Survey crews who map river beds, reservoirs and flooded pits need a small uncrewed hydrographic survey boat. One person takes it from a car to the bank, sets it on planned lines and lets it log depth against satellite position. The operator runs a fleet of them and pays for every repair.

Stones, weed and silt damage the propulsion more than anything else. One person must be able to put that right on the bank, without tools and with the hull shut. The battery must change the same way, in rain, without wetting the electronics.

Lines end close to the banks, so the boat must turn on the spot. The instrument must look straight down through water that the propulsion has not stirred. The crew ashore needs a forward view, a warning of obstacles, and red and green side lights.

| Need | Target or limit |
|---|---|
| Quantity | 120 a year |
| Size in the car, antennas off | 850 × 460 mm at most |
| Mass with battery, no payload | 6.65 kg at most |
| Payload | 8 kg |
| Draught, fully loaded | 150 mm at most |
| Survey work | 4 h at 2 m/s |
| Top speed, no payload | 5 m/s |
| Link to shore | 2 km, clear sight |
| Carrying | one hand, payload aboard |
| Echo sounder to fit | 50 mm diameter, 45 mm high, four M3 on a 30 mm square, 12 V, RS-232 |
| Current profiler to fit | 110 mm diameter, four M4 on a 59 mm square |
| Water | fresh, silty, up to 25 °C |
| Works cost, without instruments | 4,000 euros at most |

# The design

**What the crew puts on it**

The boat and its payload may weigh 14.65 kg, so I take 150 N as the lift on one side grip. The instrument puts 80 N on its mounting. The other hard cases are full thrust ahead and astern, and a battery change in the rain.

**Two small propellers and no rudder**

One propeller with a rudder is cheaper, but it turns the boat only while driving it along, and the boat must turn on the spot. Draught also counts against it. Two 60 mm ducts hang under the transom, 144 mm apart, with their lowest point 143.5 mm below the hull joint. I estimate the loaded waterline 15 mm below that joint, which makes the draught about 129 mm. One duct of the same total area is 60 × √2 = 85 mm across and reaches 25 mm deeper, to 154 mm. So two propellers of opposite hand steer by their difference in speed. The price is that a boat with one dead drive can't hold a line. How it is fetched back then is still open, and I have to ask the buyer.

**Thrust from a 50.6 mm propeller**

- The blades sweep 1,304 mm² outside a 30 mm hub. At 60 mm pitch, 9,000 rpm and 15% slip the water passes at 7.65 m/s, which is 10 l/s.
- It leaves the 45 mm outlet at 6.3 m/s. At 5 m/s each unit still gives 10 kg/s × 1.3 m/s = 13 N.
- At standstill I estimate 48 N for 0.29 N·m. The motor gives 0.021 N·m per ampere, so 14 A covers it, and 20 A gives a peak of 0.42 N·m. No reducer is needed.

A dry motor in the hull needs a shaft seal, which silt wears out. I let water flood a resin-coated outer-rotor motor inside the hub, so there is no shaft seal. The bearings are greaseless ceramic. The forward 624 takes all the thrust: 48 × 0.42 / 0.29 = 70 N at peak, against 85 N, a quarter of its static rating. The aft 684 floats and only guides the shaft.

**A propulsion unit that pulls off**

Each unit plugs into the transom, and one thumbscrew locks it. Thrust acts 66 mm below the plug, a moment of 70 N × 0.066 m = 4.6 N·m at peak. The plug's metal shell carries that, about 18 mm deep in the strut and 15 mm in the socket, so the pins do not. A rib under the socket keys the strut against turning.

On the bench, four screws free the aluminium nozzle and bare the propeller. The nozzle is turned, which holds the 0.7 mm gap round the blades. Strut, motor carrier and propeller are sintered nylon. Only the propeller is a different part to port and to starboard, so the operator stocks few spares.

**Shells for 120 boats**

Hand-laid carbon and aramid would be lighter, but it means laying up 240 shells a year. The cost limit decides for ASA sheet, formed over a tool and trimmed on a router, with 2 mm walls; the missed mass reopens that choice in the check below. The deck's raised quarters, shoulders and bridge stiffen it, and a 10 mm foam bulkhead props its low floor off the bottom; a second one stiffens the hull forward. The shells are bonded at a 7.5 mm flange under a rubber rail.

The odd-shaped frames, grips and battery parts are sintered nylon, since moulds for each would be spread over only 120 boats a year. Flat covers are 3 mm aluminium, cut by laser.

**A battery that lifts out through the deck**

I budget 85 W at 2 m/s, so four hours take 340 Wh. Cells of 18 Wh, seven in series, give 252 Wh with two in parallel, which is 3.0 h. Three in parallel give 378 Wh.

A pack under a hatch would open the electronics to rain at every change. Instead it drops into its own pocket. The pack reaches 184.5 mm below the deck, and the low deck floor stands only 147 mm above the inside of the bottom, so the deck rises to a bridge there. A lip seal closes the pocket's mouth and a sprung latch holds the pack until its key is pressed. The connector lies off centre, so the pack can't go home reversed. The pocket's floor is below the waterline and can't have a drain; drips collect in a 14 mm sump and are tipped out.

**Clear water under the instrument**

A pole at the transom would put the sounder in the propellers' wash. A 120 mm well through the hull, about 300 mm ahead of the propellers, takes either instrument. The sounder hangs on two rods with its face level with the keel. Its plate comes up with four thumbscrews and has the profiler's four holes.

**Leads, heat and radio**

Two 10 AWG leads run from the battery along the port side to the power board under the stern hatch. Signals run to starboard. Each drive has its own 25 A fuse, so a jammed one leaves the radios and autopilot alive. A lit button on deck cuts both drives and every other supply from the power board.

The speed controllers sit on an aluminium tray whose bearer is bonded to the wetted bottom: an estimated 27 W over 1.1 W/K warms it by 25 K. The 6 W radio sits on a bonded box tube. With 0.3 W/K to water at 25 °C and 0.1 W/K to air at 40 °C, its case reaches 44 °C. Compass and satellite receiver stand forward on a shelf, and the compass is at least 150 mm from the battery leads. The two long antennas stand on the raised shoulders; the third, for control, is on the starboard quarter.

**Order of building and opening**

Backing blocks and battery pocket are bonded under the deck; well, bearers, bulkheads, shelf and foam go into the hull. The harness is laid while the hull is open, then the deck goes on. The tray and the radios enter by the two hatches, which close with thumbscrews on sponge gaskets. A loop in the satellite antenna's lead lets the fore hatch be laid aside.

**Check against the brief**

- Quantity: met with formed shells; no piece needs a process that 120 a year can't carry. Hand-laid ones would mean about one lay-up every working day, to be settled with the mass.
- Size: met, about 750 × 410 mm over rail and nozzles against 850 × 460 mm.
- Mass: missed. I estimate 7.6 kg, nearly 15% over; the formed shells are part of the price paid. The surplus 0.95 kg must come out: about 0.46 kg by hand-laid shells (0.65 m² at 1.4 instead of 2.1 kg/m²), 0.24 kg by carbon plate for the 0.57 kg of aluminium covers, still 3 mm thick since thinner ones would bow off their gaskets, and the last 0.25 kg has yet to be found, first in the nylon parts. All of it has to be weighed, and priced against the 4,000 euros. The model below has none of this, and it can't be released until the mass is settled.
- Payload: to be tested afloat. The stern hatch's seat should stand about 64 mm above the water.
- Draught: to be tested; about 129 mm by estimate.
- Endurance: missed by estimate as the model stands, and to be tested afloat. 378 / 85 = 4.4 h to empty. The autopilot still turns for home at 20% charge, after only 3.6 h. It must be reset to 10%: 378 × 0.9 / 85 = 4.0 h, and the 38 Wh left then carry it 3.2 km at 2 m/s in still water. Against a 1 m/s stream that is only 1.6 km, short of the 2 km link, so on a river the last lines must lie upstream of the landing or within 1 km of it. The 4.0 h leave nothing over for worn cells or an error in the 85 W, so the draw has to be measured afloat, and a run on an aged pack has to show when it needs replacing. Any margin must come from a lower draw or a larger pack, whose weight the boat can't take yet.
- Top speed: to be tested. There is 26 N of thrust at 5 m/s; the hull's drag is not yet measured.
- Turning on the spot: to be tested afloat.
- Link: to be tested at 2 km.
- One-hand carry: to be tested. At the estimated mass the lift is 153 N, slightly over the 150 N assumed, so the load case must rise to it unless the mass comes down. Each grip bolt takes 77 N and pulls its block against the deck at 77 / 137 mm² = 0.56 MPa. The boat hangs tilted from one grip, so grip and bolts need a proof load in that pose. The fingers have 24 mm under its middle.
- Instruments: met for diameter and screws; the sounder's 12 V and RS-232 run through the deck socket. The keel lies 149 mm below the plate's seat, and the model has no spacers for a shorter profiler, so its height has to be asked of the buyer.
- Unstirred water: on a straight line the wash stays astern of the well. In a turn on the spot one drive blows forward; if a test shows that this spoils soundings, they must be left out of the log.
- Propulsion and battery changes: met, by hand and with the hatches shut; that rain stays out of the electronics is to be tested.
- View, warning and lights: fitted; the obstacle sensor's range is to be tested.
- Water: to be tested for bearing life in silt; the heat paths are worked out for 25 °C.
- Cost: not costed; that has to be done, piece by piece, before release. Formed shells, laser-cut plates, nylon without moulds and shared thruster parts serve it; the lighter shells and covers that the mass calls for work against it.

design.py (build123d, millimetres) builds the pieces and their assembly, and ends with product, the parts list, where each made piece names the folder of its shop programs. Its other words: bodies: what moves as one, the first standing still; joins: how the copies of a body hold; joints: a tree, each at 0 in the pose drawn; after: joints that move first; holds_by: the pair that keeps a setting, or hand, or load; stops: copies that meet at the end of a range; followers: pushed along until they touch; springs: their two ends; cables: drawn only; order: each copy with the way it comes from, and how far; show: about six seconds of the product at work; comes_out: pulls right out; bends: pressed aside as the other moves; carries: the load of its use; yearly: how many are made in a year; spec: the ratings, loads, sizes and flows of such a product; drives: what moves each axis; tools: tool points with their payload; balances: it walks, flies, swims or balances. Part 1 of 4:

FILE: design.py
"""A portable uncrewed survey boat with two plug-in ducted thrusters.

Boat coordinates: x to starboard, y forward, z up from the seam between hull and deck.
Thruster coordinates: z forward from the nozzle's outlet, y up the strut.
"""

import math
from functools import cache

from build123d import *


def tan(degrees):
    return math.tan(math.radians(degrees))


def four(x, y):
    """The corners of a rectangular pattern, from its half sizes."""
    return [(-x, -y), (x, -y), (-x, y), (x, y)]


SIDES = (-1, 1)  # port, starboard
UP = (Align.CENTER, Align.CENTER, Align.MIN)
DOWN = (Align.CENTER, Align.CENTER, Align.MAX)
FLIP = Rot(180, 0, 0)
CLEAR = {2.5: 2.9, 3: 3.4, 4: 4.5, 5: 5.5}  # clearance holes
COUNTERSINK = {2.5: 5.6, 3: 6.7, 4: 9}  # for ISO 10642 heads
LEAD_IN = 0.4

WALL = 2
HALF_BEAM, STERN, BOW, NOSE_HALF = 194, 9, 721, 30  # the seam's outline
SHEER_START, SHEER_TURN = 170, (126.5, 570)  # the side is straight to the first, then two tangent arcs
STERN_R, BOW_R = 22, 28
FLANGE, NOTCH_FLANGE = 7.5, 1.5
OVERRUN = 10  # the skins run past the seam before they are trimmed
DECK_DRAFT, DECK_TRANSOM_DRAFT = 13, 9
HULL_DRAFT, TRANSOM_RAKE = 12, 3
THRUSTER_X, NOTCH_W, NOTCH_Y, NOTCH_R = 72, 33, 30, 4

KEEL, KEEL_HALF, DEADRISE = -100, 100, 25
KEEL_TAPER, KEEL_TIP = 450, 680  # the keel's flat narrows to a V between these; the full forefoot floats the battery
FLUTE_R, FLUTE_SLOPE = 33, 6.7  # the flutes that lead water to the ducts

FLOOR, FLOOR_BREAK, FLOOR_FALL = 49, 44, 23
QUARTER, QUARTER_BREAK, QUARTER_FALL, QUARTER_FRONT = 94, 148, 16.5, 240
COAMING, COAMING_FOOT, LEDGE = 63, 104, 34
BAY_FRONT, BAY_DRAFT = 400, 8
SHOULDER_Y, SHOULDER_Z, SHOULDER_FALL = 487, 112.5, 3.5
BRIDGE_Y, BRIDGE_Z, BRIDGE_FALL, BRIDGE_HALF = 472, 121, 7.5, 53
FORE_STEP = 533
EDGE_R, RIM_R, ROOT_R = 7, 6, 3
FITTING_X, FITTING_Y, FITTING_SEAT, FITTING_SINK = 122, 179, 28, 1.5  # sounder socket and aft antenna
FACET_X, FACET_Z, FACET_LEAN, BUTTON_Y = 164, 78, 36, 190
CAMERA_Z, GUARD_Z = 72, -42
SENSOR_Z = 42  # 57 above the laden waterline; the stem's lean lifts its 30 degree beam clear of the water
JIG_HOLES, JIG_PIN = [(-HALF_BEAM - 4, 100), (HALF_BEAM + 4, 100), (0, BOW + 4)], 3  # pins align the flanges while the glue sets
PANEL_HOLE, BUTTON_HOLE = 16.2, 22.2  # for 16 and 22 mm panel fittings
RAIL_H, RAIL_OUT = 22, 11

# ---- Plates
PLATE, GASKET, GASKET_FITTED, GASKET_W, GASKET_EYE = 3, 2.4, 1.6, 6, 7
HATCH_Y, HATCH, HATCH_R = 125, (172, 153), 9
HATCH_OPENING, HATCH_OPENING_R = (152, 132), 20
HATCH_SCREWS = four(78.5, 68.5)
WELL_Y, WELL_BORE, WELL_OD = 314, 120, 125
WELL_HOLE, WELL_GLUE, WELL_SEAT, WELL_FLOAT = 124, 0.6, 2, 2  # in the shells; round the pipe; its shoulders; its end play
WELL_PADS, WELL_PAD, WELL_PAD_PLAY = 3, 16, 0.2  # three pads centre even an oval pipe in its polyurethane glue line
PILOT_H, PILOT_PLAY, PILOT_HOLE = 1.8, 0.2, {4: 8, 5: 9}  # glued pieces are located in the shells' holes
WELL_PLATE, WELL_PLATE_R, WELL_SLOT = (158, 160), 20, 46
WELL_SCREWS, PROFILER_HOLES, ROD_X = four(64, 56.5), four(29.5, 29.5), 50
FORE_EDGE = [(107, 0), (76, 91), (22, 158)]  # the fore hatch's side, aft to forward
FORE_OPENING = [(92, 12), (63, 84), (21, 141)]
FORE_SEAL = [(104, 2), (72, 85), (18, 157)]  # the gasket's outer edge: its band has 1.5 mm or more of flat deck to each side
FORE_SCREWS = [(-95, 10), (95, 10), (0, 150.5)]
FORE_RIB, FORE_RIB_Y, FORE_RIB_FLAT = (182, 3, 32), 8.5, 110  # holds the gasket's seat flat between the aft thumbscrews
DOME_Y, DOME_D, RING_D, RING_PCD, RING_HOLES = 89, 61, 84, 74, 8
FRAME_H, BLOCK_H, SPREADER = 12, 12, (50, 66, 3)  # backing pieces under the deck
QUARTER_SADDLE, NOTCH_SADDLE = (70, 56, 4, 3), (50, 40, 3, 8)  # across, along, thickness, reach round the folds
MEMBRANE, HULL_VENT, POCKET_VENT = 0.3, (12, 5), (20, 13)  # vents: thickness; patch and hole

# ---- Antennas: N-type flange sockets, 5/8-24 thread
ANTENNA_X, ANTENNA_D, FERRULE_D, CAP_H = 83, 17.5, 18.5, 22
LONG_ANTENNA, SHORT_ANTENNA, LONG_FERRULE, SHORT_FERRULE = 328, 245, 69, 56
FITTING_SEAL, BUTTON_SEAL, SQUEEZE = (16, 1.5), (22, 1), 0.2  # O-rings under the deck fittings: bore, cord
N_NECK, N_NUT, N_NUT_TOP = 12, 17.4, 22  # the waist above the flange, and the coupling nut under the ferrule
N_FLANGE, N_FLANGE_T, N_HOLE, N_THREAD, N_SCREWS = 25.4, 2, 16, 15.9, four(9.1, 9.1)

# ---- Handles: x outboard, y along the grip, z up from the seats
HANDLE_X, HANDLE_Y, HANDLE_Z, HANDLE_YAW, HANDLE_PITCH = 122.5, 320, 80, 8.3, 4.6
HANDLE_HALF, HANDLE_CROWN, HANDLE_ARCH, HANDLE_SKIN, HANDLE_PLAY = 106, 30, 7, 2.5, 0.2
HANDLE_BOLTS, HANDLE_BOLT_SEAT = [(15, -95), (12, 99)], 10
HANDLE_TOP_SCREWS, HANDLE_SIDE_SCREWS = [(0, -87), (0, 87)], [-55, 55]
HANDLE_WIRE, WIRE_BORE, LAMP_WIRE_D, LAMP_WIRE_X, COVER_EDGE = (3.5, -96), 4, 1.2, 0.75, 11.5
RIB, RIB_AT = (3, 116, 13), (10, 0, 15)  # stiffens the cover beside the lens
LAMP_X, LAMP_Z, LAMP_BOARD, LAMP_SCREWS = 22, 14, (12, 70), [(0, -31), (0, 31)]
LAMP_PADS_Y, LENS = -24, (9.5, 41)
LAMP_DRAIN = 3  # the cover has no seal: the lamp board is lacquered, and its room drains under the grip

# ---- Battery: seven groups of three 21700 cells, z = 0 on the bridge
LID, LID_T = (87, 99), 3.6
GRIP_Y, GRIP_W, GRIP_H, KEY_X, KEY_SEAT = -1, 17, 19.5, -33.5, 12.5
RECESS, RECESS_Y, RECESS_Z, FINGER_ROOM = (66, 50), -3, -9, (50, 22)
GAUGE, GAUGE_Y, GAUGE_T, GAUGE_LAMPS = (38, 14), 32, 5.5, (6.5, -2)
CASE, CASE_R, CASE_INNER_R, CASE_TOP, CASE_DEPTH, CASE_WALL, CASE_BASE = (77, 89), 5, 1.5, -9, 184.5, 2, 3
# The pocket's floor lies below the waterline: what drips in at a battery change stays in the sump, and is tipped out
POCKET_PLAY, POCKET_WALL, POCKET_FLANGE, SUMP = 0.5, 1.6, (98, 103), 14
# The pocket's foot is bedded on the hull's bottom in polyurethane; four pads keep the bed from being squeezed out
POCKET_FOOT, POCKET_FOOT_AT, POCKET_BED, POCKET_PADS, POCKET_PAD_D = (24, 50), (26.5, 17), 1, four(8, 21), 6
# The pocket's mouth stands through the deck as a coaming. The lid stops on it and the latch catches under it, so that the deck is
# no part of the fit: the lid still clears the deck with 0.5 more wall, a glue line of 0.3 and 0.25 on each print
LID_SEAT, MOUTH_GAP, MOUTH_WALL, MOUTH_LEAD = 1.4, 1.5, 1.5, 0.7
CELL_D, CELL_BAY, CELL_L, CELL_PITCH, SERIES, PARALLEL, STRIP = 21.4, 21.8, 70.6, 22.6, 7, 3, 0.3  # the bays take the largest 21700
COMB_T, COMB_EDGE, COMB_LUG, COMB_LIP, STRIP_PLAY = 12, 11.7, 18, 0.8, 0.5
COMB_X = (CELL_L - COMB_T) / 2  # the combs end flush with the cells, and back the strips
CELL_BUTTON, PAPER, CELL_RING = (9, 1), 0.3, (10, 20.6)  # the plus button; fish paper, and the ring of it over the can's rim
# A lip seal round the lid's collar presses sideways on the mouth: it doesn't lift the pack, and holds over the latch's play
SEAL_Z, SEAL_H, SEAL_GROOVE, SEAL_SQUEEZE = -7.8, 4.2, 1.5, 1.2
# The yellow key's rod draws the latch back by a ramp; the pocket's mouth pushes it back by its nose
LATCH_W, LATCH_T, LATCH_Z, LATCH_X, LATCH_PLAY, LATCH_NOSE = 18, 7, -19, (-41.8, -20.5), 0.3, 30
KEY_ROD, KEY_TIP, KEY_STROKE, RAMP = 4, -11.2, 4.3, 40
LATCH_TRAVEL, LATCH_BOX = KEY_STROKE * tan(RAMP), (23, -22)
CATCH_PLAY = 1  # above and below the latch, against 0.75 that pocket, lid and latch may stray together
SPRING_D, SPRING_WIRE, SPRING_COILS, SPRING_FREE, SPRING_L, SPRING_SEAT = 4.5, 0.4, 6, 15, 11, 7
CONTACT, CONTACT_Y, CONTACT_H, CONTACT_FLOAT = (36, 12), -34, 22, 1  # the blind-mate connector
CONTACT_NOSE, CONTACT_RIB = (22, 7, 6), 0.25  # its nose seals round the blades, 4 mm inside the plug
BLADE_X, GUIDE_X, PLUG_FLANGE, SOCKET_PLATE, CONTACT_SCREWS = 6, 14.5, (56, 15, 2), (60, 20, 3), [(-25, 0), (25, 0)]

# ---- Thruster
AXIS_DROP, TRANSOM_S = 113, 32  # the axis below the seam; the transom ahead of the outlet
WALL_S = TRANSOM_S + (NOTCH_Y - STERN) * math.cos(math.radians(TRANSOM_RAKE))
DUCT_D, DUCT_BORE, OUTLET_D, OUTLET_BORE, LINER_D = 60, 52, 56, 45, 55
NOZZLE_L, LINER_END, DUCT_END = 30, 50, 60
POD_Y, POD_D, STRUT_AFT, STRUT_COVER = 66, 32, 7, 3
STRUT_SADDLE = DUCT_D + 0.4  # the nozzle draws off astern under the strut and its cover
STRUT_HOLLOW, STRUT_HOLLOW_Y, STRUT_TAB, STRUT_TAB_PLAY = (24, 14, 17), 40, 2, 0.3  # two tabs locate the cover in the hollow
LOCK_T, LOCK_D, LOCK_SCREW = 3, 38, (35, POD_Y - 3)
WAVE_T = 0.5  # the wave washer, pressed flat, that keeps a thruster's thumbscrew from shaking loose
POD_SCREWS = [(-8, POD_Y - 13), (8, POD_Y - 13)]
PLUG_D, JACK_D, SOCKET_D, SOCKET_FLANGE, SOCKET_SCREWS = 20, 16, 25, (26, 40), four(8.5, 15.5)
SOCKET_L, SOCKET_FLANGE_T, SOCKET_BORE_L, SOCKET_MOUTH = 20.8, 3, 17, 0.8
KEY_RIB, KEY_RIB_END, KEY_RIB_PLAY = 6, 26, 0.1  # a rib under the socket keys the strut against turning
PLUG_BODY, PLUG_SHOULDER, PLUG_FLAT = 23, 27, 10  # shoulders, and the flats that clock the poles
JACK_COLLAR, JACK_FLAT = (19.6, 1.8), 6
# The leads enter the plug's shell by a window in its underside, and turn inside it into the potted solder cups
PLUG_ROOM, LEAD_WINDOW, LEAD_S, POTTING_S, CUP_S, CUP_D, MOTOR_WIRE = 18, (10, 18), 13.2, 20.5, (23, 26), 3.2, 2
SOCKET_SEAT, JACK_L = (19.8, (1 - SQUEEZE) * FITTING_SEAL[1]), 20  # the O-ring against the hull lies round the jack
# The motor and its carrier
HUB_D, ROTOR_D, STATOR_D, TUBE_D, SHAFT_D = 30, 27.5, 22, 11, 4
# Ceramic bearings, which the water lubricates. The 624 forward is held both ways and takes all the thrust: a quarter of its static
# rating of about 340 N is 85 N, against 70 N at peak torque. The 684 aft only guides the shaft, and floats clear of the lip
BEARING_D, BEARING_W, BEARING_FLOAT, LIP_D = 9, 4, 0.5, 7
FORE_BEARING_D, FORE_BEARING_W, ABUTMENT_D = 13, 5, 11.2
BELL_S, ROTOR_S, TUBE_S, STATOR_S, FLANGE_S, SPIDER_S, NOSE_S, NOSE_TIP = 9, 13, 15.5, 16, 36.5, 41.5, 49.5, 68
BEARINGS_S = (17, 38.5)
ARM_S, ARM_ANGLES = 45.5, (45, 135, 225, 315)
NOSE_SCREWS, NOSE_SEAT, PROP_SCREWS, PROP_SEAT, WIRE_Y = [(-10.5, 0), (10.5, 0)], 53, [(-8, 0), (8, 0)], 5.5, 10.7
BLADES, BLADE_S, PROP_D, PROP_PITCH = 3, (21, 34), 50.6, 60
COLLAR_D, COLLAR_S, SET_SCREW_S = 11, (50, 55.5), 52.7
SHAFT_KNURL, SHAFT_GROOVE = 5.5, (3.4, 3)  # the knurl grips in the bell; the collar's set screw sits in the groove

# ---- Inside
INNER_KEEL = KEEL + WALL
BULKHEAD_T, AFT_BULKHEAD_Y, FORE_BULKHEAD_Y = 10, 220, 524
TRAY, TRAY_T, TRAY_Z, TRAY_SCREWS = (144, 126), 2, -60, four(57, 50)
BEARER_T, BEARER_FOOT, BEARER_SPAN, BEARER_BEND = 1.5, 72, 128, 2
ESC_X, ESC_SCREWS, CLINCH_HOLE = 57, [(0, -32), (0, 32)], 4.2
PHASE_PLUG, PHASE_PLUG_AT = (12, 5, 18), (0, -19, 9)  # diameter, flat, length: it passes through the socket's hole in the hull
BOARD, BOARD_Y, BOARD_T, BOARD_R, BOARD_SCREWS, BOARD_STAND = (82, 72), -23, 1.6, 2, four(37, 32), 8
SHELF_Z, SHELF_T, SHELF_L = -39, 4, 144
RADIO_Y, RADIO_BEARER, RADIO_WINDOW = 569, (90, 60, 30), (92, 54)  # the bearer: a length of stock tube, its width and height
DAMPER, DAMPER_Y, FUSES, FUSE_PEG = (88, 40, 4), 39, [(-17.5, 3), (17.5, 3)], 1.2
POWER_PORTS = {"battery": (-22, 29), "port drive": (-35, 6), "starboard drive": (35, 6), "autopilot": (36, -17),
               "button": (-27, -22), "sounder": (-10, -31), "port lamp": (2, -31), "starboard lamp": (11, -31), "bow": (23, -31)}
ON_SHELF, ON_DAMPER = SHELF_Z + SHELF_T, TRAY_Z + TRAY_T + DAMPER[2]
MODULES = {"radio": ((0, RADIO_Y, INNER_KEEL + RADIO_BEARER[2]), (64, 48, 18), 5),  # place, size, sockets
           "receiver": ((0, 622, ON_SHELF), (56, 44, 14), 4),
           "compass": ((0, 660, ON_SHELF), (24, 24, 8), 1),
           "autopilot": ((-12, HATCH_Y + DAMPER_Y, ON_DAMPER), (62, 39, 17), 7),
           "control": ((32, HATCH_Y + DAMPER_Y, ON_DAMPER), (22, 38, 10), 2)}
SHELF_MODULES, PORT_PITCH, PORT_DEPTH = ("receiver", "compass"), 8.5, 3
SOUNDER_D, SOUNDER_H, SOUNDER_SCREWS, CARRIER_T = 50, 45, four(15, 15), 5
ROD_D, ROD_L = 10, FLOOR - KEEL - SOUNDER_H - CARRIER_T


def shoulder_z(y):
    return SHOULDER_Z - (y - SHOULDER_Y) * tan(SHOULDER_FALL)


# ---- Places, in boat coordinates
AT_HATCH = Pos(0, HATCH_Y, FLOOR)
AT_WELL = Pos(0, WELL_Y, FLOOR)
FORE_SINK = PLATE + GASKET_FITTED
AT_FORE = Location((0, FORE_STEP + 2, shoulder_z(FORE_STEP + 2) - FORE_SINK), (-SHOULDER_FALL, 0, 0))
AT_DOME = AT_FORE * Pos(0, DOME_Y, FORE_SINK)
AT_BATTERY = Location((0, BRIDGE_Y, BRIDGE_Z), (-BRIDGE_FALL, 0, 0))
AT_ANTENNAS = [*(Location((side * ANTENNA_X, SHOULDER_Y, SHOULDER_Z), (-SHOULDER_FALL, 0, 0)) for side in SIDES),
               Pos(FITTING_X, FITTING_Y, QUARTER - FITTING_SINK)]
AT_SOUNDER_SOCKET = Pos(-FITTING_X, FITTING_Y, QUARTER - FITTING_SINK)
AT_BUTTON = Location((-FACET_X, BUTTON_Y, FACET_Z), (0, FACET_LEAN - 90, 0))
AT_CAMERA, AT_SENSOR = (Location((0, BOW - z * tan(DECK_DRAFT), z), (DECK_DRAFT - 90, 0, 0)) for z in (CAMERA_Z, SENSOR_Z))
AT_GUARD = Location((0, BOW + GUARD_Z * tan(HULL_DRAFT), GUARD_Z), (-HULL_DRAFT - 90, 0, 0))
AT_HANDLE = {side: Location((side * HANDLE_X, HANDLE_Y, HANDLE_Z), (HANDLE_PITCH, 0, side * HANDLE_YAW)) for side in SIDES}
AT_THRUSTER = {side: Pos(side * THRUSTER_X, STERN, 0) * Rot(TRANSOM_RAKE - 90, 0, 180) * Pos(0, -AXIS_DROP, -TRANSOM_S) for side in SIDES}
AT_SOCKET = {side: AT_THRUSTER[side] * Pos(0, POD_Y, WALL_S) * FLIP for side in SIDES}  # z looks aft, y down
AT_TRAY = Pos(0, HATCH_Y, TRAY_Z)
UNDER, UPRIGHT = Pos(0, 0, -WALL), Rot(90, 0, 0)
BOAT = Pos(0, 0, 143.5)  # the nozzles touch the floor


# ---- Helpers
def prism(plane, corners, start, end):
    """A polygon on a plane, extruded from start to end along the plane's normal."""
    with BuildPart() as part:
        with BuildSketch(plane.offset(start)):
            Polygon(*corners, align=None)
        extrude(amount=end - start, dir=plane.z_dir)
    return part.part


def across(corners, start=0, end=230):
    """A side view (y, z) carried across the boat."""
    return prism(Plane.YZ, corners, start, end)


def along(corners, start=-50, end=800):
    """An end view (x, z) carried along the boat."""
    return prism(Plane.XZ, corners, -end, -start)


def creases(part, convex, where=lambda point: True):
    """The sharp outside (convex) or inside edges of a solid."""
    faces_of = {}
    for face in part.faces():
        for edge in face.edges():
            faces_of.setdefault(edge, []).append(face)
    found = []
    for edge, faces in faces_of.items():
        point = edge @ 0.5
        if len(faces) == 2 and where(point):
            a, b = (face.normal_at(point) for face in faces)
            if a.get_angle(b) > 3 and part.is_inside(point + (a - b).normalized() * 0.2) != convex:
                found.append(edge)
    return found


def turned(profile):
    """A body of revolution about z from (radius, z) corners; a third number is the radius of an arc to that corner."""
    with BuildPart() as part:
        with BuildSketch(Plane.XZ):
            with BuildLine():
                for a, b in zip(profile, profile[1:] + profile[:1]):
                    RadiusArc(a[:2], b[:2], b[2]) if len(b) == 3 else Line(a[:2], b)
            make_face()
        revolve(axis=Axis.Z)
    return part.part


def with_flat(d, flat, corner=0):
    """A circle with a flat on its +y side."""
    with BuildSketch() as outline:
        Circle(d / 2)
        with Locations((0, flat)):
            Rectangle(d, d, align=(Align.CENTER, Align.MIN), mode=Mode.SUBTRACT)
        if corner:
            fillet([v for v in outline.vertices() if abs(v.Y - flat) < 0.01], corner)
    return outline.sketch


def seal_groove(bore, cord):
    """For an O-ring under the head of a deck fitting."""
    inner, outer, depth = bore / 2, bore / 2 + 1.2 * cord, (1 - SQUEEZE) * cord
    return turned([(inner, 0), (outer, 0), (outer, depth), (inner, depth)])


# ---- Hull and deck
def seam_outline():
    with BuildSketch() as outline:
        with BuildLine():
            for side in SIDES:
                straight = Line((side * HALF_BEAM, STERN), (side * HALF_BEAM, SHEER_START))
                waist = TangentArc(straight @ 1, (side * SHEER_TURN[0], SHEER_TURN[1]), tangent=(0, 1))
                TangentArc(waist @ 1, (side * NOSE_HALF, BOW), tangent=waist % 1)
            Line((-NOSE_HALF, BOW), (NOSE_HALF, BOW))
            Line((-HALF_BEAM, STERN), (HALF_BEAM, STERN))
        make_face()
    return outline.sketch


def rounded_seam():
    with BuildSketch() as outline:
        add(seam_outline())
        fillet([v for v in outline.vertices() if v.Y < STERN + 1], STERN_R)
        fillet([v for v in outline.vertices() if v.Y > BOW - 1], BOW_R)
    return outline.sketch


def flange_outline():
    """The glue flange that both shells are trimmed to."""
    with BuildSketch() as outline:
        add(rounded_seam())
        offset(amount=FLANGE)
        with Locations(*[(side * THRUSTER_X, 0) for side in SIDES]):
            RectangleRounded(NOTCH_W - 2 * NOTCH_FLANGE, 2 * (NOTCH_Y - NOTCH_FLANGE), 6.5, mode=Mode.SUBTRACT)
    return outline.sketch


def topsides(height, side_draft, transom_draft):
    """The seam's outline, drafted upward (or downward, for a negative height)."""
    way = 1 if height > 0 else -1
    with BuildPart() as body:
        extrude(seam_outline().moved(Pos(0, 0, -way * OVERRUN)), amount=abs(height) + OVERRUN, dir=(0, 0, way))
        seam = Plane.XY if way > 0 else -Plane.XY
        draft([f for f in body.faces() if abs(f.normal_at().Z) < 0.01 and f.center().Y > STERN + 1], seam, side_draft)
        draft([f for f in body.faces() if abs(f.normal_at().Z) < 0.01], seam, transom_draft)
        uprights = lambda: [e for e in body.edges() if abs((e @ 0).Z - (e @ 1).Z) > 1]
        fillet([e for e in uprights() if e.center().Y < 60], STERN_R)
        fillet([e for e in uprights() if e.center().Y > BOW - 40], BOW_R)
    return body.part


def side_limit(z):
    """The deck's blocks are modelled to just outside its side."""
    return HALF_BEAM + 4 - z * tan(DECK_DRAFT)


def on_deck(point):
    return 0.01 < point.X < side_limit(point.Z) - 0.01 and point.Z > 0.1 - OVERRUN and -9.9 < point.Y < 739.9


def within_side():
    return along([(0, -OVERRUN), (side_limit(-OVERRUN), -OVERRUN), (side_limit(150), 150), (0, 150)], -10, 740)


def handle_seat(y):
    return (y, HANDLE_Z + (y - HANDLE_Y) * tan(HANDLE_PITCH))


def deck_floor():
    """Starboard half: the floor under hatch and well plate, the thruster notch, and the coaming under the handle."""
    low, notch_x = -OVERRUN, THRUSTER_X - NOTCH_W / 2
    with BuildPart() as floor:
        add(across([(-10, low), (-10, FLOOR - (FLOOR_BREAK + 10) * tan(FLOOR_FALL)), (FLOOR_BREAK, FLOOR), (420, FLOOR), (420, low)], 0,
                   112))
        fillet(creases(floor.part, True, lambda p: abs(p.Y - FLOOR_BREAK) < 0.1), 20)
        lean = tan(TRANSOM_RAKE)
        add(along([(notch_x - low * lean, low), (notch_x - 60 * lean, 60), (230, 60), (230, low)])
            & across([(-20, low), (NOTCH_Y + low * lean, low), (NOTCH_Y + 60 * lean, 60), (-20, 60)]), mode=Mode.SUBTRACT)
        fillet(creases(floor.part, False), NOTCH_R)
        fillet(creases(floor.part, True, lambda p: on_deck(p) and p.Y < 40 and p.X < 111), EDGE_R)
        add(along([(COAMING_FOOT, low), (COAMING_FOOT, FLOOR), (COAMING_FOOT + 14, COAMING), (230, COAMING), (230, low)], 225, 420))
        with Locations(Location((HANDLE_X, HANDLE_Y, 0), (0, 0, HANDLE_YAW))):  # the hollow for the hand
            add(along([(26, 70), (33, LEDGE), (160, LEDGE), (160, 70)], -130, 130), mode=Mode.SUBTRACT)
        add(within_side(), mode=Mode.INTERSECT)
        for convex in (False, True):
            fillet(creases(floor.part, convex, lambda p: on_deck(p) and abs(p.Y - HANDLE_Y) < 8 and p.Z > 30), 8)
    return floor.part


def deck_quarter():
    """The raised starboard quarter, with the button's facet, the handle's aft seat and the seat of a deck fitting."""
    low, wall_x, lean = -OVERRUN, THRUSTER_X + NOTCH_W / 2, tan(FACET_LEAN)
    with BuildPart() as quarter:
        add(across([(-10, low), (-10, QUARTER - (QUARTER_BREAK + 10) * tan(QUARTER_FALL)), (QUARTER_BREAK, QUARTER),
                    (QUARTER_FRONT, QUARTER), (QUARTER_FRONT + 28, low)]))
        fillet(creases(quarter.part, True, lambda p: abs(p.Y - QUARTER_BREAK) < 0.1), 40)
        add(along([(wall_x + low * tan(5), low), (wall_x + 100 * tan(5), 100), (230, 100), (230, low)]), mode=Mode.INTERSECT)
        add(along([(FACET_X + (FACET_Z - 21) * lean, 21), (FACET_X - (100 - FACET_Z) * lean, 100), (230, 100), (230, 21)])
            & across([(158, 100), (176, 21), (300, 21), (300, 100)]), mode=Mode.SUBTRACT)
        add(along([(124, 60), (118, 100), (230, 100), (230, 60)])
            & across([(208, 100), handle_seat(212), handle_seat(300), (300, 100)]), mode=Mode.SUBTRACT)
        add(within_side(), mode=Mode.INTERSECT)
        fillet(creases(quarter.part, False, on_deck), ROOT_R)
        fillet(creases(quarter.part, True, on_deck), EDGE_R)
        with BuildSketch(Plane.XY.offset(QUARTER - FITTING_SINK)):
            with Locations((FITTING_X, FITTING_Y)):
                RectangleRounded(FITTING_SEAT, FITTING_SEAT, 4)
        extrude(amount=2 * FITTING_SINK, taper=-62, mode=Mode.SUBTRACT)
        at_seat = lambda p: max(abs(p.X - FITTING_X), abs(p.Y - FITTING_Y)) < 20 and p.Z > 90
        fillet(creases(quarter.part, False, at_seat), ROOT_R)
        fillet(creases(quarter.part, True, at_seat), 4)
    return quarter.part


def deck_fore():
    """Starboard half: the antenna shoulder, the battery bridge, the handle's forward seat and the fore hatch's seat."""
    low, seat = -OVERRUN, lambda y: (y, shoulder_z(y) - FORE_SINK)
    with BuildPart() as fore:
        add(across([(380, low), (380, shoulder_z(380)), (740, shoulder_z(740)), (740, low)]))
        with Locations(AT_BATTERY):
            add(along([(0, 0), (BRIDGE_HALF, 0), (BRIDGE_HALF + 24, -30), (0, -30)], -85, 80))
        add(across([(FORE_STEP - 25, seat(FORE_STEP)[1] + 35), seat(FORE_STEP), seat(750), (750, 150)]), mode=Mode.SUBTRACT)
        split(bisect_by=Plane((0, BAY_FRONT, FLOOR), z_dir=(0, 1, -tan(BAY_DRAFT))))
        add(along([(94, 80), (88, 130), (230, 130), (230, 80)])
            & across([(380, 130), handle_seat(380), handle_seat(432), (443, 130)]), mode=Mode.SUBTRACT)
        add(within_side(), mode=Mode.INTERSECT)
        fillet(creases(fore.part, False, lambda p: on_deck(p) and p.Y < FORE_STEP - 3), ROOT_R)
        fillet(creases(fore.part, True, on_deck), EDGE_R)
        fillet(creases(fore.part, False, on_deck), ROOT_R)
    return fore.part


@cache
def deck_skin():
    with BuildPart() as skin:
        add([deck_floor(), deck_quarter(), deck_fore()])
        fillet(creases(skin.part, False, on_deck), ROOT_R)
        add(topsides(135, DECK_DRAFT, DECK_TRANSOM_DRAFT), mode=Mode.INTERSECT)
        fillet(creases(skin.part, True, lambda p: p.X > 0.01 and p.Z > 0.1 - OVERRUN), RIM_R)
        mirror(about=Plane.YZ)
    return skin.part


@cache
def hull_skin():
    with BuildPart() as skin:
        with BuildSketch(Plane.XY.offset(KEEL)):
            with BuildLine():
                for side in SIDES:
                    Line((side * KEEL_HALF, -20), (side * KEEL_HALF, KEEL_TAPER))
                    TangentArc((side * KEEL_HALF, KEEL_TAPER), (0, KEEL_TIP), tangent=(0, 1))
                Line((-KEEL_HALF, -20), (KEEL_HALF, -20))
            make_face()
        extrude(amount=OVERRUN - KEEL, dir=(0, 0, 1))
        draft([f for f in skin.faces() if abs(f.normal_at().Z) < 0.01 and f.center().Y > 0], Plane.XY.offset(KEEL), DEADRISE - 90)
        fillet(creases(skin.part, True, lambda p: p.Y > 0 and KEEL + 1 < p.Z < 0), 40)
        fillet(creases(skin.part, True, lambda p: p.Y > 0 and p.Z < KEEL + 1), 25)
        with Locations(*[Location((AT_THRUSTER[side] * Pos(0, 0, WALL_S)).position, (90 - FLUTE_SLOPE, 0, 0)) for side in SIDES]):
            Cylinder(FLUTE_R, 560, mode=Mode.SUBTRACT)
        fillet(creases(skin.part, True, lambda p: p.Y > 0 and p.Z < KEEL + 10), 8)
        add(topsides(KEEL - OVERRUN, HULL_DRAFT, TRANSOM_RAKE), mode=Mode.INTERSECT)
        shrink = OVERRUN * tan(TRANSOM_RAKE)
        with BuildSketch(Plane.XY.offset(OVERRUN)):
            with Locations(*[(side * THRUSTER_X, 0) for side in SIDES]):
                RectangleRounded(NOTCH_W - 2 * shrink, 2 * (NOTCH_Y - shrink), NOTCH_R - 1)
        extrude(amount=KEEL - 2 * OVERRUN, taper=-TRANSOM_RAKE, mode=Mode.SUBTRACT)
        fillet(creases(skin.part, True, lambda p: p.Z < OVERRUN - 1), RIM_R)
    return skin.part


@cache
def room_in(skin):
    """The inside of a shell, which is the face of its forming tool."""
    return skin().solid().offset_3d([], -WALL)


def fore_outline(edge, radius):
    """The fore hatch or its opening: straight aft and forward, an arc at each side."""
    with BuildSketch() as outline:
        with BuildLine():
            for side in SIDES:
                ThreePointArc(*[(side * x, y) for x, y in edge])
            for x, y in (edge[0], edge[-1]):
                Line((-x, y), (x, y))
        make_face()
        fillet(outline.vertices(), radius)
    return outline.sketch


def deck_openings():
    """What the router cuts out of the deck, seen from above: (outline, height of the deck there)."""
    with BuildSketch() as hatch:
        with Locations((0, HATCH_Y)):
            RectangleRounded(*HATCH_OPENING, HATCH_OPENING_R)
    with BuildSketch() as well:
        with Locations((0, WELL_Y)):
            Circle(WELL_HOLE / 2)
    with BuildSketch() as battery:
        with Locations((0, BRIDGE_Y - 0.1)):
            grow = MOUTH_GAP + MOUTH_WALL + PILOT_PLAY
            width, length = (size + 2 * grow for size in CASE)
            RectangleRounded(width, length * math.cos(math.radians(BRIDGE_FALL)) + WALL * tan(BRIDGE_FALL), CASE_R + grow)
    with BuildSketch() as fore:
        with Locations((0, AT_FORE.position.Y)):
            add(fore_outline(FORE_OPENING, 22))
    return [(hatch.sketch, FLOOR), (well.sketch, FLOOR), (battery.sketch, BRIDGE_Z), (fore.sketch, shoulder_z(610) - FORE_SINK)]


def deck_holes():
    """What is drilled in a jig: (place on the outer face, diameter)."""
    holes = [(AT_HATCH * Pos(x, y), CLEAR[4]) for x, y in HATCH_SCREWS]
    holes += [(AT_WELL * Pos(x, y), CLEAR[5]) for x, y in WELL_SCREWS]
    holes += [(AT_FORE * Pos(x, y), CLEAR[4]) for x, y in FORE_SCREWS]
    for at in AT_ANTENNAS:
        holes += [(at, N_HOLE), *((at * Pos(x, y), CLEAR[3]) for x, y in N_SCREWS)]
    for side in SIDES:
        holes += [(AT_HANDLE[side] * Pos(side * x, y), PILOT_HOLE[5]) for x, y in HANDLE_BOLTS]
        holes += [(AT_HANDLE[side] * Pos(side * HANDLE_WIRE[0], HANDLE_WIRE[1]), WIRE_BORE)]
    holes += [(Pos(x, y) * FLIP, JIG_PIN) for x, y in JIG_HOLES]
    return holes + [(AT_BUTTON, BUTTON_HOLE), *((at, PANEL_HOLE) for at in (AT_SOUNDER_SOCKET, AT_CAMERA, AT_SENSOR))]


def hull_holes():
    holes = [(Pos(x, y), JIG_PIN) for x, y in JIG_HOLES]
    for side, wall in AT_SOCKET.items():
        holes += [(wall, PANEL_HOLE), *((wall * Pos(x, y), CLEAR[3]) for x, y in SOCKET_SCREWS)]
        holes += [(AT_THRUSTER[side] * Pos(side * LOCK_SCREW[0], LOCK_SCREW[1], TRANSOM_S) * FLIP, PILOT_HOLE[4])]
    return holes


def drills(holes):
    with BuildPart() as tools:
        for at, d in holes:
            with Locations(at * Pos(0, 0, -WALL / 2)):
                Cylinder(d / 2, WALL + 2)
    return tools.part


def make_deck():
    with BuildPart() as deck:
        add(deck_skin())
        split(bisect_by=Plane.XY)
        extrude(flange_outline(), amount=WALL, dir=(0, 0, 1))
        add(room_in(deck_skin), mode=Mode.SUBTRACT)
        for outline, z in deck_openings():
            extrude(outline.moved(Pos(0, 0, z)), amount=12, both=True, mode=Mode.SUBTRACT)
        add(drills(deck_holes()), mode=Mode.SUBTRACT)
    return deck.part


def make_hull():
    with BuildPart() as hull:
        add(hull_skin())
        split(bisect_by=Plane.XY, keep=Keep.BOTTOM)
        extrude(flange_outline(), amount=WALL, dir=(0, 0, -1))
        add(room_in(hull_skin), mode=Mode.SUBTRACT)
        with Locations((0, WELL_Y, KEEL)):
            Cylinder(WELL_HOLE / 2, 3 * WALL, mode=Mode.SUBTRACT)
        add(drills(hull_holes()), mode=Mode.SUBTRACT)
    return hull.part


def rail_along(path):
    """The EPDM rub rail: a hollow D whose slot takes both flanges."""
    start, heading = path @ 0, path % 0
    with BuildPart() as rail:
        with BuildSketch(Plane(start, x_dir=heading.cross(Vector(0, 0, 1)), z_dir=-heading)):
            with BuildLine():
                lip = -1.8
                Polyline((0, RAIL_H / 2), (lip, RAIL_H / 2), (0.1, WALL), (FLANGE + 0.2, WALL), (FLANGE + 0.2, -WALL), (0.1, -WALL),
                         (lip / 3, -RAIL_H / 2), (0, -RAIL_H / 2))
                ThreePointArc((0, -RAIL_H / 2), (RAIL_OUT, 0), (0, RAIL_H / 2))
            make_face()
            with Locations((3.3, 6), (3.3, -6)):
                Circle(2.6, mode=Mode.SUBTRACT)
        sweep(path=path, is_frenet=False)
    return rail.part


def make_rub_rail():
    end = THRUSTER_X + NOTCH_W / 2 + 1
    seam = [e for e in rounded_seam().edges() if e.center().Y > STERN + 0.01]
    corner = max(v.X for e in seam for v in e.vertices() if v.Y < STERN + 0.01)
    tails = [Edge.make_line((side * end, STERN), (side * corner, STERN)) for side in SIDES]
    path = Wire([*seam, *tails])
    return rail_along(path if (path @ 0).X > 0 else Wire(path.wrapped.Reversed()))


def make_stern_rail():
    end = THRUSTER_X - NOTCH_W / 2 - 1
    return rail_along(Wire([Edge.make_line((-end, STERN), (end, STERN))]))


def make_stem_guard():
    with BuildPart() as guard:
        with BuildSketch():
            RectangleRounded(26, 60, 3)
        extrude(amount=4)
    return guard.part


# ---- Hatches, well plate and what backs them
def stern_outline(grow):
    with BuildSketch() as outline:
        RectangleRounded(HATCH[0] + 2 * grow, HATCH[1] + 2 * grow, HATCH_R + grow)
    return outline.sketch


def make_stern_hatch():
    with BuildPart() as hatch:
        with BuildSketch():
            add(stern_outline(0))
            with Locations(*HATCH_SCREWS):
                Circle(CLEAR[4] / 2, mode=Mode.SUBTRACT)
        extrude(amount=PLATE)
    return hatch.part


def hatch_gasket(outline, opening, screws):
    """A narrow band of soft sponge with an eye round each thumbscrew: about 60 N on each screw squeezes it by a third."""
    with BuildPart() as gasket:
        with BuildSketch():
            add(outline)
            add(opening, mode=Mode.SUBTRACT)
            with Locations(*screws):
                Circle(GASKET_EYE)
                Circle(CLEAR[4] / 2, mode=Mode.SUBTRACT)
        extrude(amount=GASKET)
    return gasket.part


def make_stern_gasket():
    with BuildSketch() as opening:
        RectangleRounded(*[size - 2 * GASKET_W for size in HATCH], HATCH_OPENING_R)
    return hatch_gasket(stern_outline(1.5), opening.sketch, HATCH_SCREWS)


def ring_screws():
    return [(RING_PCD / 2 * math.cos(k * math.tau / RING_HOLES), RING_PCD / 2 * math.sin(k * math.tau / RING_HOLES))
            for k in range(RING_HOLES)]


def make_fore_hatch():
    with BuildPart() as hatch:
        with BuildSketch():
            add(fore_outline(FORE_EDGE, 5))
            with Locations(*FORE_SCREWS):
                Circle(CLEAR[4] / 2, mode=Mode.SUBTRACT)
            with Locations((0, DOME_Y)):
                Circle(6, mode=Mode.SUBTRACT)  # the dome's lead
                with Locations(*ring_screws()):
                    Circle(CLEAR[2.5] / 2, mode=Mode.SUBTRACT)
        extrude(amount=PLATE)
    return hatch.part


def make_fore_gasket():
    """Stuck under the hatch, inboard of the deck's rounded rim."""
    with BuildSketch() as opening:
        add(fore_outline(FORE_SEAL, 17))
        offset(amount=-GASKET_W)
    return hatch_gasket(fore_outline(FORE_SEAL, 8), opening.sketch, FORE_SCREWS)


def make_well_plate():
    with BuildPart() as plate:
        with BuildSketch() as flat:
            RectangleRounded(*WELL_PLATE, WELL_PLATE_R)
            SlotCenterPoint((0, 60), (0, 0), WELL_SLOT, mode=Mode.SUBTRACT)
            fillet([v for v in flat.vertices() if abs(v.X) < WELL_SLOT and v.Y > 70], 10)
            with Locations(*WELL_SCREWS):
                Circle(CLEAR[5] / 2, mode=Mode.SUBTRACT)
            with Locations(*PROFILER_HOLES):  # for a current profiler's M4 screws
                Circle(CLEAR[4] / 2, mode=Mode.SUBTRACT)
        extrude(amount=PLATE)
        with Locations(*[(side * ROD_X, 0, PLATE) for side in SIDES]):
            CounterSinkHole(CLEAR[4] / 2, COUNTERSINK[4] / 2, counter_sink_angle=90)
    return plate.part


def bonded_frame(outline, opening, screws, thread, height=4):
    """A ring that is glued under the deck, with a blind boss and insert for each thumbscrew."""
    with BuildPart() as frame:
        with BuildSketch():
            add(outline)
        extrude(amount=height, dir=(0, 0, -1))
        with Locations(*screws):
            Cylinder(thread + 2, FRAME_H, align=DOWN)
            Cylinder((thread + 1) / 2, FRAME_H - 2, align=DOWN, mode=Mode.SUBTRACT)
        with BuildSketch():
            add(opening)
        extrude(amount=FRAME_H, dir=(0, 0, -1), mode=Mode.SUBTRACT)
    return frame.part


def make_stern_frame():
    with BuildSketch() as opening:
        RectangleRounded(*HATCH_OPENING, HATCH_OPENING_R)
    return bonded_frame(stern_outline(0), opening.sketch, HATCH_SCREWS, 4)


def make_fore_frame():
    with BuildSketch() as outline:
        add(fore_outline(FORE_EDGE, 8))
        offset(amount=-5.5)
    (length, thickness, depth), flat = FORE_RIB, FORE_RIB_FLAT / 2
    with BuildPart() as frame:
        add(bonded_frame(outline.sketch, fore_outline(FORE_OPENING, 22), FORE_SCREWS, 4, 5))
        with BuildSketch(Plane.XZ.offset(-FORE_RIB_Y)):
            Polygon((-length / 2, 0), (-length / 2, -FRAME_H), (-flat, -depth), (flat, -depth), (length / 2, -FRAME_H), (length / 2, 0),
                    align=None)
        extrude(amount=thickness / 2, both=True)
    return frame.part


def well_socket(depth):
    """A pilot for the shell's hole, and below it a flared socket that takes the pipe with its ovality."""
    bore, pilot, seat = WELL_BORE / 2, WELL_HOLE / 2 - PILOT_PLAY, WELL_OD / 2 + WELL_GLUE
    pad = WELL_OD / 2 + WELL_PAD_PLAY
    with BuildPart() as socket:
        with PolarLocations(seat, WELL_PADS):
            Box(6, WELL_PAD, depth, align=DOWN)
        add(turned([(pad, -WELL_SEAT), (seat + 2, -WELL_SEAT), (seat + 2, -depth), (pad, 4.5 - depth)]), mode=Mode.INTERSECT)
        add(turned([(bore, PILOT_H), (pilot - LEAD_IN, PILOT_H), (pilot, PILOT_H - LEAD_IN), (pilot, 0), (seat + 7, 0), (seat + 7, -2.5),
                    (seat + 3, -2.5), (seat + 3, -depth), (seat + 2, -depth), (seat, 3.5 - depth), (seat, -WELL_SEAT), (bore, -WELL_SEAT)]))
    return socket.part


def make_well_collar():
    with BuildSketch() as outline:
        Circle(WELL_OD / 2 + 8)
        for x, y in WELL_SCREWS:
            SlotCenterPoint((0.9 * x, 0.9 * y), (x, y), 18)
    with BuildSketch() as opening:
        Circle(WELL_OD / 2 + 2)
    with BuildPart() as collar:
        add(bonded_frame(outline.sketch, opening.sketch, WELL_SCREWS, 5, 6))
        add(well_socket(14))
    return collar.part


WELL_L = FLOOR - WALL - INNER_KEEL - 2 * WELL_SEAT - WELL_FLOAT
AT_HULL_VENT = Location((WELL_OD / 2, 0, WELL_L - 18), (0, 90, 0))  # the hull breathes into the well, above the water


def make_well_tube():
    with BuildPart() as tube:
        with BuildSketch():
            Circle(WELL_OD / 2)
            Circle(WELL_BORE / 2, mode=Mode.SUBTRACT)
        extrude(amount=WELL_L)
        with Locations(AT_HULL_VENT):
            Cylinder(HULL_VENT[1] / 2, 8, mode=Mode.SUBTRACT)
    return tube.part


def make_hull_vent():
    with BuildPart() as patch:  # as it lies in the well's bore
        with Locations(AT_HULL_VENT):
            Cylinder(HULL_VENT[0] / 2, 10)
        add(sleeve(WELL_BORE - 2 * MEMBRANE, WELL_BORE, 0, WELL_L), mode=Mode.INTERSECT)
    return patch.part


def make_well_foot():
    return well_socket(11)


def nut_block(thread):
    """A blind boss for one insert, glued behind a shell with its pilot in the hole."""
    with BuildPart() as block:
        Cylinder(8, BLOCK_H, align=DOWN)
        chamfer(block.edges().sort_by(Axis.Z)[0], 1.5)
        Cylinder(PILOT_HOLE[thread] / 2 - PILOT_PLAY, PILOT_H, align=UP)
        chamfer(block.edges().sort_by(Axis.Z)[-1], 0.3)
        Cylinder((thread + 1.4) / 2, PILOT_H, align=UP, mode=Mode.SUBTRACT)
        Cylinder((thread + 1) / 2, BLOCK_H - 1.5, align=DOWN, mode=Mode.SUBTRACT)
    return block.part


def make_handle_block():
    return nut_block(5)


def make_lock_block():
    return nut_block(4)


def backing(size, hole, screws):
    """A plate with four blind M3 inserts round a passage, glued behind a shell."""
    with BuildPart() as plate:
        with BuildSketch():
            RectangleRounded(*size, 4)
            Circle(hole / 2, mode=Mode.SUBTRACT)
        extrude(amount=8.5, dir=(0, 0, -1))
        with Locations(*screws):
            Cylinder(2, 7, align=DOWN, mode=Mode.SUBTRACT)
    return plate.part


def saddled(size, hole, screws, saddle, room, at):
    """A backing whose flange follows the inside of a shell round the nearest folds, which locate it and take its moments."""
    width, length, thickness, reach = saddle
    with BuildPart() as plate:
        with BuildSketch(Plane.XY.offset(-thickness)):
            RectangleRounded(width, length, 3)
            RectangleRounded(size[0] - 2, size[1] - 2, 3, mode=Mode.SUBTRACT)
        extrude(amount=thickness + reach)
        add((at * UNDER).inverse() * room, mode=Mode.INTERSECT)
        add(backing(size, hole, screws))
    return plate.part


ANTENNA_BACKING = ((27, 27), N_HOLE + 0.5, N_SCREWS)


def make_antenna_backing():
    return saddled(*ANTENNA_BACKING, QUARTER_SADDLE, room_in(deck_skin), AT_ANTENNAS[2])


def make_antenna_spreader():
    """A backing whose flange carries a knock on a long antenna out to the folds of the shoulder."""
    with BuildPart() as spreader:
        add(backing(*ANTENNA_BACKING))
        with BuildSketch():
            RectangleRounded(*SPREADER[:2], 12)
            RectangleRounded(N_FLANGE, N_FLANGE, 4, mode=Mode.SUBTRACT)
        extrude(amount=-SPREADER[2])
    return spreader.part


def make_socket_backing():
    return saddled(SOCKET_FLANGE, JACK_D + 0.5, SOCKET_SCREWS, NOTCH_SADDLE, room_in(hull_skin), AT_SOCKET[1])


def thumbscrew_profile(thread, length, head_d, neck_d):
    r, head, neck, relief = thread / 2, head_d / 2, neck_d / 2, thread / 2 - 0.5
    return [(0, -length), (r - 0.6, -length), (r, 0.6 - length), (r, -2), (relief, -2), (relief, 0), (neck, 0), (neck, 3),
            (head - 0.5, 3), (head, 3.5), (head, 9.5), (head - 0.5, 10), (0, 10)]


HATCH_THUMBSCREW, WELL_THUMBSCREW = (4, 13, 11.5, 8), (5, 13, 15, 10)  # thread, length, head, neck


def make_thumbscrew():
    return turned(thumbscrew_profile(*HATCH_THUMBSCREW))


def make_well_thumbscrew():
    return turned(thumbscrew_profile(*WELL_THUMBSCREW))


# ---- Satellite dome
RING_T, RING_H, COLLAR_OD, DOME_FOOT = 3, 11, 64.5, (66, 1.5)
RING_PROFILE = [(DOME_FOOT[0] / 2 + 0.1, 0), (RING_D / 2, 0), (RING_D / 2, RING_T - 0.5), (RING_D / 2 - 0.5, RING_T),
                (COLLAR_OD / 2 + 1, RING_T),
                (COLLAR_OD / 2, RING_T + 1), (COLLAR_OD / 2, RING_H), (DOME_D / 2 + 0.1, RING_H), (DOME_D / 2 + 0.1, DOME_FOOT[1]),
                (DOME_FOOT[0] / 2 + 0.1, DOME_FOOT[1])]


def make_dome_ring():
    with BuildPart() as ring:
        add(turned(RING_PROFILE))
        with Locations(*[(x, y, RING_T) for x, y in ring_screws()]):
            CounterSinkHole(CLEAR[2.5] / 2, COUNTERSINK[2.5] / 2, depth=RING_T, counter_sink_angle=90)
    return ring.part


def make_dome_backing():
    """Glued under the fore hatch; its blind bosses keep the ring's screws from leaking."""
    with BuildPart() as ring:
        with BuildSketch():
            Circle(RING_D / 2)
            Circle(RING_PCD - RING_D / 2, mode=Mode.SUBTRACT)
        extrude(amount=-2)
        with Locations(*ring_screws()):
            Cylinder(3.8, 7, align=DOWN)
            Cylinder(3.5 / 2, 5.5, align=DOWN, mode=Mode.SUBTRACT)  # for M2.5 inserts
    return ring.part


def make_dome():
    r, foot = DOME_D / 2, DOME_FOOT[0] / 2
    with BuildPart() as dome:
        add(turned([(0, -14), (3.2, -14), (3.2, -5), (4.5, -5), (4.5, 0), (9.8, 0), (9.8, 1.55), (12.4, 1.55), (12.4, 0), (foot, 0),
                    (foot, DOME_FOOT[1]),
                    (r, DOME_FOOT[1]), (r, 20), (0, 23, -160)]))
        fillet([e for e in dome.edges().filter_by(GeomType.CIRCLE) if abs(e.center().Z - 20) < 0.01], 7)
    return dome.part


# ---- Rod antennas
def make_antenna_base():
    with BuildPart() as base:
        with BuildSketch():
            RectangleRounded(N_FLANGE, N_FLANGE, 3.5)
            with Locations(*N_SCREWS):
                Circle(3.2 / 2, mode=Mode.SUBTRACT)
        extrude(amount=N_FLANGE_T)
        add(turned([(0, -16), (2.5, -16), (2.5, -6), (7.5, -6), (7.5, N_FLANGE_T), (N_NECK / 2, N_FLANGE_T + 1), (N_NECK / 2, 6),
                    (N_THREAD / 2, 7), (N_THREAD / 2, 18), (0, 18)]))
        add(seal_groove(*FITTING_SEAL), mode=Mode.SUBTRACT)
    return base.part


def make_antenna_ferrule(top=LONG_FERRULE):
    r, bore = FERRULE_D / 2, N_THREAD / 2
    grooves = [p for z in (top - 22, top - 11) for p in ((r, z - 0.6), (r - 0.6, z - 0.6), (r - 0.6, z + 0.6), (r, z + 0.6))]
    nut = [(N_NUT / 2 - 0.3, 9), (N_NUT / 2, 9.3), (N_NUT / 2, N_NUT_TOP - 2), (bore - 0.5, N_NUT_TOP - 1), (bore - 0.5, N_NUT_TOP)]
    return turned([(bore, 9), *nut, (r - 0.5, N_NUT_TOP), (r, N_NUT_TOP + 0.5), *grooves, (r, top), (ANTENNA_D / 2, top), (ANTENNA_D / 2, top - 10),
                   (0, top - 10), (0, 18), (bore, 18)])

def antenna_rod(length, top=LONG_FERRULE):
    with BuildPart() as rod:
        with BuildSketch(Plane.XY.offset(top - 10)):
            Circle(ANTENNA_D / 2 - 0.02)
            Circle(ANTENNA_D / 2 - 1.5, mode=Mode.SUBTRACT)
        extrude(amount=length - top + 8)
    return rod.part


def make_antenna_cap():
    r, bore = FERRULE_D / 2 + 0.25, ANTENNA_D / 2
    return turned([(bore, -CAP_H), (r, -CAP_H), (r, -0.8), (r - 0.8, 0), (0, 0), (0, -2), (bore, -2)])


# ---- Handles, drawn for starboard
@cache
def handle_skin():
    end = lambda x, way: (x, way * HANDLE_HALF + x * tan(HANDLE_YAW))  # the ends lie square to the keel
    with BuildPart() as skin:
        with BuildSketch() as plan:
            with BuildLine():
                Polyline(end(27, -1), end(-9, -1), (-9, -73), (-1, -63))
                ThreePointArc((-1, -63), (1.5, 0), (-1, 66))
                Polyline((-1, 66), (-9, 76), end(-9, 1), end(24, 1))
                ThreePointArc(end(24, 1), (36, 0), end(27, -1))
            make_face()
            fillet(plan.vertices(), 7)
        extrude(amount=HANDLE_CROWN + 2, dir=(0, 0, 1))
        with BuildSketch(Plane.YZ):
            with BuildLine():
                Polyline((-115, HANDLE_CROWN - 6), (-115, 0), (115, 0), (115, HANDLE_CROWN - 6))
                ThreePointArc((115, HANDLE_CROWN - 6), (0, HANDLE_CROWN), (-115, HANDLE_CROWN - 6))
            make_face()
        extrude(amount=50, both=True, mode=Mode.INTERSECT)
        fillet(creases(skin.part, True, lambda p: p.Z > 15), 4.5)
    return skin.part


def handle_top(y):
    return HANDLE_CROWN - 6 * (y / 115) ** 2


def cover_zone(grow):
    """The cover takes the top and the outboard side; a strip of the body shows inboard."""
    with BuildPart() as zone:
        with BuildSketch(Plane.XY.offset(COVER_EDGE - grow)) as plan:
            Polygon((-4.3, -120), (50, -120), (50, 120), (-4.3, 120), (-4.3, 82), (6, 69), (6, -66), (-4.3, -79), align=None)
            fillet([v for v in plan.vertices() if abs(v.Y) < 100], 8)
            if grow:
                offset(amount=grow)
        extrude(amount=30)
    return zone.part


def lens_zone(grow):
    with BuildPart() as zone:
        with BuildSketch(Plane(Location((31, 0, HANDLE_CROWN), (0, 50, 0)))):
            Ellipse(LENS[0] + grow, LENS[1] + grow)
        extrude(amount=16, both=True)
    return zone.part


def handle_screws():
    """Where the cover's four screws bear."""
    return [*(Pos(x, y, handle_top(y) - 0.8) for x, y in HANDLE_TOP_SCREWS),
            *(Location((32.3, y, 17), (0, 90, 0)) for y in HANDLE_SIDE_SCREWS)]


@cache
def handle_shell():
    with BuildPart() as shell:
        add(handle_skin())
        add(handle_skin().solid().offset_3d([], -HANDLE_SKIN), mode=Mode.SUBTRACT)
    return shell.part


@cache
def make_starboard_handle():
    core = handle_skin().solid().offset_3d([], -HANDLE_SKIN - 0.05)
    with BuildPart() as handle:
        add(handle_skin())
        add(cover_zone(HANDLE_PLAY) - core, mode=Mode.SUBTRACT)
        with BuildSketch(Plane.YZ):  # the arch for the hand
            with BuildLine():
                ThreePointArc((-78, -0.5), (2, HANDLE_ARCH), (82, -0.5))
                Line((82, -0.5), (-78, -0.5))
            make_face()
        extrude(amount=50, both=True, mode=Mode.SUBTRACT)
        add(along([(-4, 26), (16.5, 0), (-4, 0)], -57, 57), mode=Mode.SUBTRACT)  # the grip is slimmed inboard
        with Locations(*[Location((0, y, HANDLE_ARCH - 4.6), (0, -60, 0)) for y in (-33, -11, 11, 33)]):  # finger grooves
            Cylinder(13, 60, mode=Mode.SUBTRACT)
        with Locations((LAMP_X - 1.5, 0, LAMP_Z)):  # the lamp's room
            Box(18, 94, 20, align=UP, mode=Mode.SUBTRACT)
        with Locations(Pos(RIB_AT) * Pos(0, 0, -HANDLE_PLAY)):
            Box(RIB[0] + 2 * HANDLE_PLAY, RIB[1] + 2 * HANDLE_PLAY, 20, align=UP, mode=Mode.SUBTRACT)
        with Locations((LAMP_X, LAMP_PADS_Y, LAMP_Z)):
            Box(10, 6, 3, align=DOWN, mode=Mode.SUBTRACT)
            Cylinder(LAMP_DRAIN / 2, LAMP_Z, align=DOWN, mode=Mode.SUBTRACT)
        with Locations((LAMP_X + 10, 0, LAMP_Z + 4)):
            Box(10, 2 * LENS[1] - 10, 20, align=UP, mode=Mode.SUBTRACT)
        with Locations(*[(18, way * 74, 7) for way in SIDES]):  # lightening pockets
            Box(14, 26, 30, align=UP, mode=Mode.SUBTRACT)
        with Locations(*[(LAMP_X + x, y, LAMP_Z) for x, y in LAMP_SCREWS]):
            Cylinder(0.9, 5.5, align=DOWN, mode=Mode.SUBTRACT)
        with Locations(*HANDLE_BOLTS):
            Cylinder(CLEAR[5] / 2, 80, mode=Mode.SUBTRACT)
            with Locations((0, 0, HANDLE_BOLT_SEAT)):
                Cylinder(5.3, 30, align=UP, mode=Mode.SUBTRACT)
        with Locations(HANDLE_WIRE):
            Cylinder(WIRE_BORE / 2, 80, mode=Mode.SUBTRACT)
            Cylinder(4, 1.6, align=UP, mode=Mode.SUBTRACT)  # presses the wire seal's flange on the deck
        with BuildSketch(Plane.XY.offset(LAMP_Z + 1)):  # the lead's groove
            SlotCenterPoint(((HANDLE_WIRE[0] + 17) / 2, (HANDLE_WIRE[1] - 62) / 2), HANDLE_WIRE, 4)
            SlotCenterPoint((17, -53), (17, -44), 4)
        extrude(amount=20, mode=Mode.SUBTRACT)
        with Locations(*handle_screws()):
            Cylinder(1.2, 10.5, align=DOWN, mode=Mode.SUBTRACT)
    return handle.part


@cache
def make_starboard_cover():
    with BuildPart() as cover:
        add(handle_shell())
        add(cover_zone(0), mode=Mode.INTERSECT)
        add(lens_zone(0.1), mode=Mode.SUBTRACT)
        with Locations(RIB_AT):
            Box(*RIB, align=UP)
        with Locations(*handle_screws()):
            Cylinder(1.6, 10, mode=Mode.SUBTRACT)
            Cylinder(3, 5, align=UP, mode=Mode.SUBTRACT)
    return cover.part


@cache
def make_starboard_lens():
    with BuildPart() as lens:
        add(handle_shell())
        add(lens_zone(0), mode=Mode.INTERSECT)
    return lens.part


def make_port_handle():
    return mirror(make_starboard_handle(), Plane.YZ)


def make_port_cover():
    return mirror(make_starboard_cover(), Plane.YZ)


def make_port_lens():
    return mirror(make_starboard_lens(), Plane.YZ)


def make_wire_seal():
    with BuildPart() as seal:
        add(turned([(0, -5), (1.7, -5), (2.3, -4), (2.3, 0), (3.4, 0), (3.4, 2), (0, 2)]))
        with Locations(*[(side * LAMP_WIRE_X, 0) for side in SIDES]):
            Cylinder(LAMP_WIRE_D / 2, 12, mode=Mode.SUBTRACT)
    return seal.part


def bare_board(size, screws, hole, pegs=()):
    with BuildPart() as board:
        with BuildSketch():
            RectangleRounded(*size, BOARD_R)
            with Locations(*screws):
                Circle(hole / 2, mode=Mode.SUBTRACT)
            for peg in pegs:
                with Locations(peg):
                    Circle(1.2, mode=Mode.SUBTRACT)
        extrude(amount=BOARD_T)
    return board.part


def make_lamp_board():
    return bare_board(LAMP_BOARD, LAMP_SCREWS, 2.2)


def make_power_board():
    return bare_board(BOARD, BOARD_SCREWS, 3.2, [(x, y - side * FUSE_PEG) for side, (x, y) in zip(SIDES, FUSES)])


# ---- Battery. The cells lie across in one layer, so that the whole pack is welded and wired on the bench and goes in as one
CASE_FLOOR, CASE_INSIDE = CASE_BASE - CASE_DEPTH, [size - 2 * CASE_WALL for size in CASE]
COMB_HALF, COMB_H = CASE_INSIDE[1] / 2 - 0.1, (SERIES - 1) * CELL_PITCH + 2 * COMB_EDGE
CELL_COLUMNS = [COMB_HALF - COMB_EDGE - k * CELL_PITCH for k in range(PARALLEL)]  # y, from forward
CELL_ROWS = [CASE_FLOOR + COMB_EDGE + k * CELL_PITCH for k in range(SERIES)]  # z, from below
PACK_AFT, RUNG, END_STRIP, TAB_Y, LEAD_SLOT = CELL_COLUMNS[-1] - COMB_EDGE, 10, (73, 15), -32, 5.6
BMS, BMS_Z = (56, 9, 100), -153
BMS_Y = PACK_AFT - BMS[1] / 2
CONTACT_Z, CONTACT_BOSS = -CASE_DEPTH - CONTACT_FLOAT, 2.5
PLATE_Z = CONTACT_Z - CONTACT_BOSS - SOCKET_PLATE[2]
PLINTH_Z, POCKET_FLOOR = PLATE_Z - GASKET_FITTED, -CASE_DEPTH - SUMP
SPRING_END = LATCH_X[1] - SPRING_SEAT + SPRING_L
AT_SPRING = Location((LATCH_X[1] - SPRING_SEAT, GRIP_Y, LATCH_Z + LATCH_T / 2), (0, 90, 0))
AT_POCKET_VENT = Pos(0, -CASE[1] / 2 - POCKET_PLAY - POCKET_WALL, -70) * UPRIGHT
AT_PACK_VENT = Pos(0, 0.6 - CASE[1] / 2, -38) * UPRIGHT
FROM_PORT = (Align.MIN, Align.CENTER, Align.MIN)


def case_outline(grow):
    with BuildSketch() as outline:
        RectangleRounded(CASE[0] + 2 * grow, CASE[1] + 2 * grow, CASE_R + grow)
    return outline.sketch


def case_inside(grow):
    with BuildSketch() as outline:
        RectangleRounded(*[size + 2 * grow for size in CASE_INSIDE], CASE_INNER_R)
    return outline.sketch
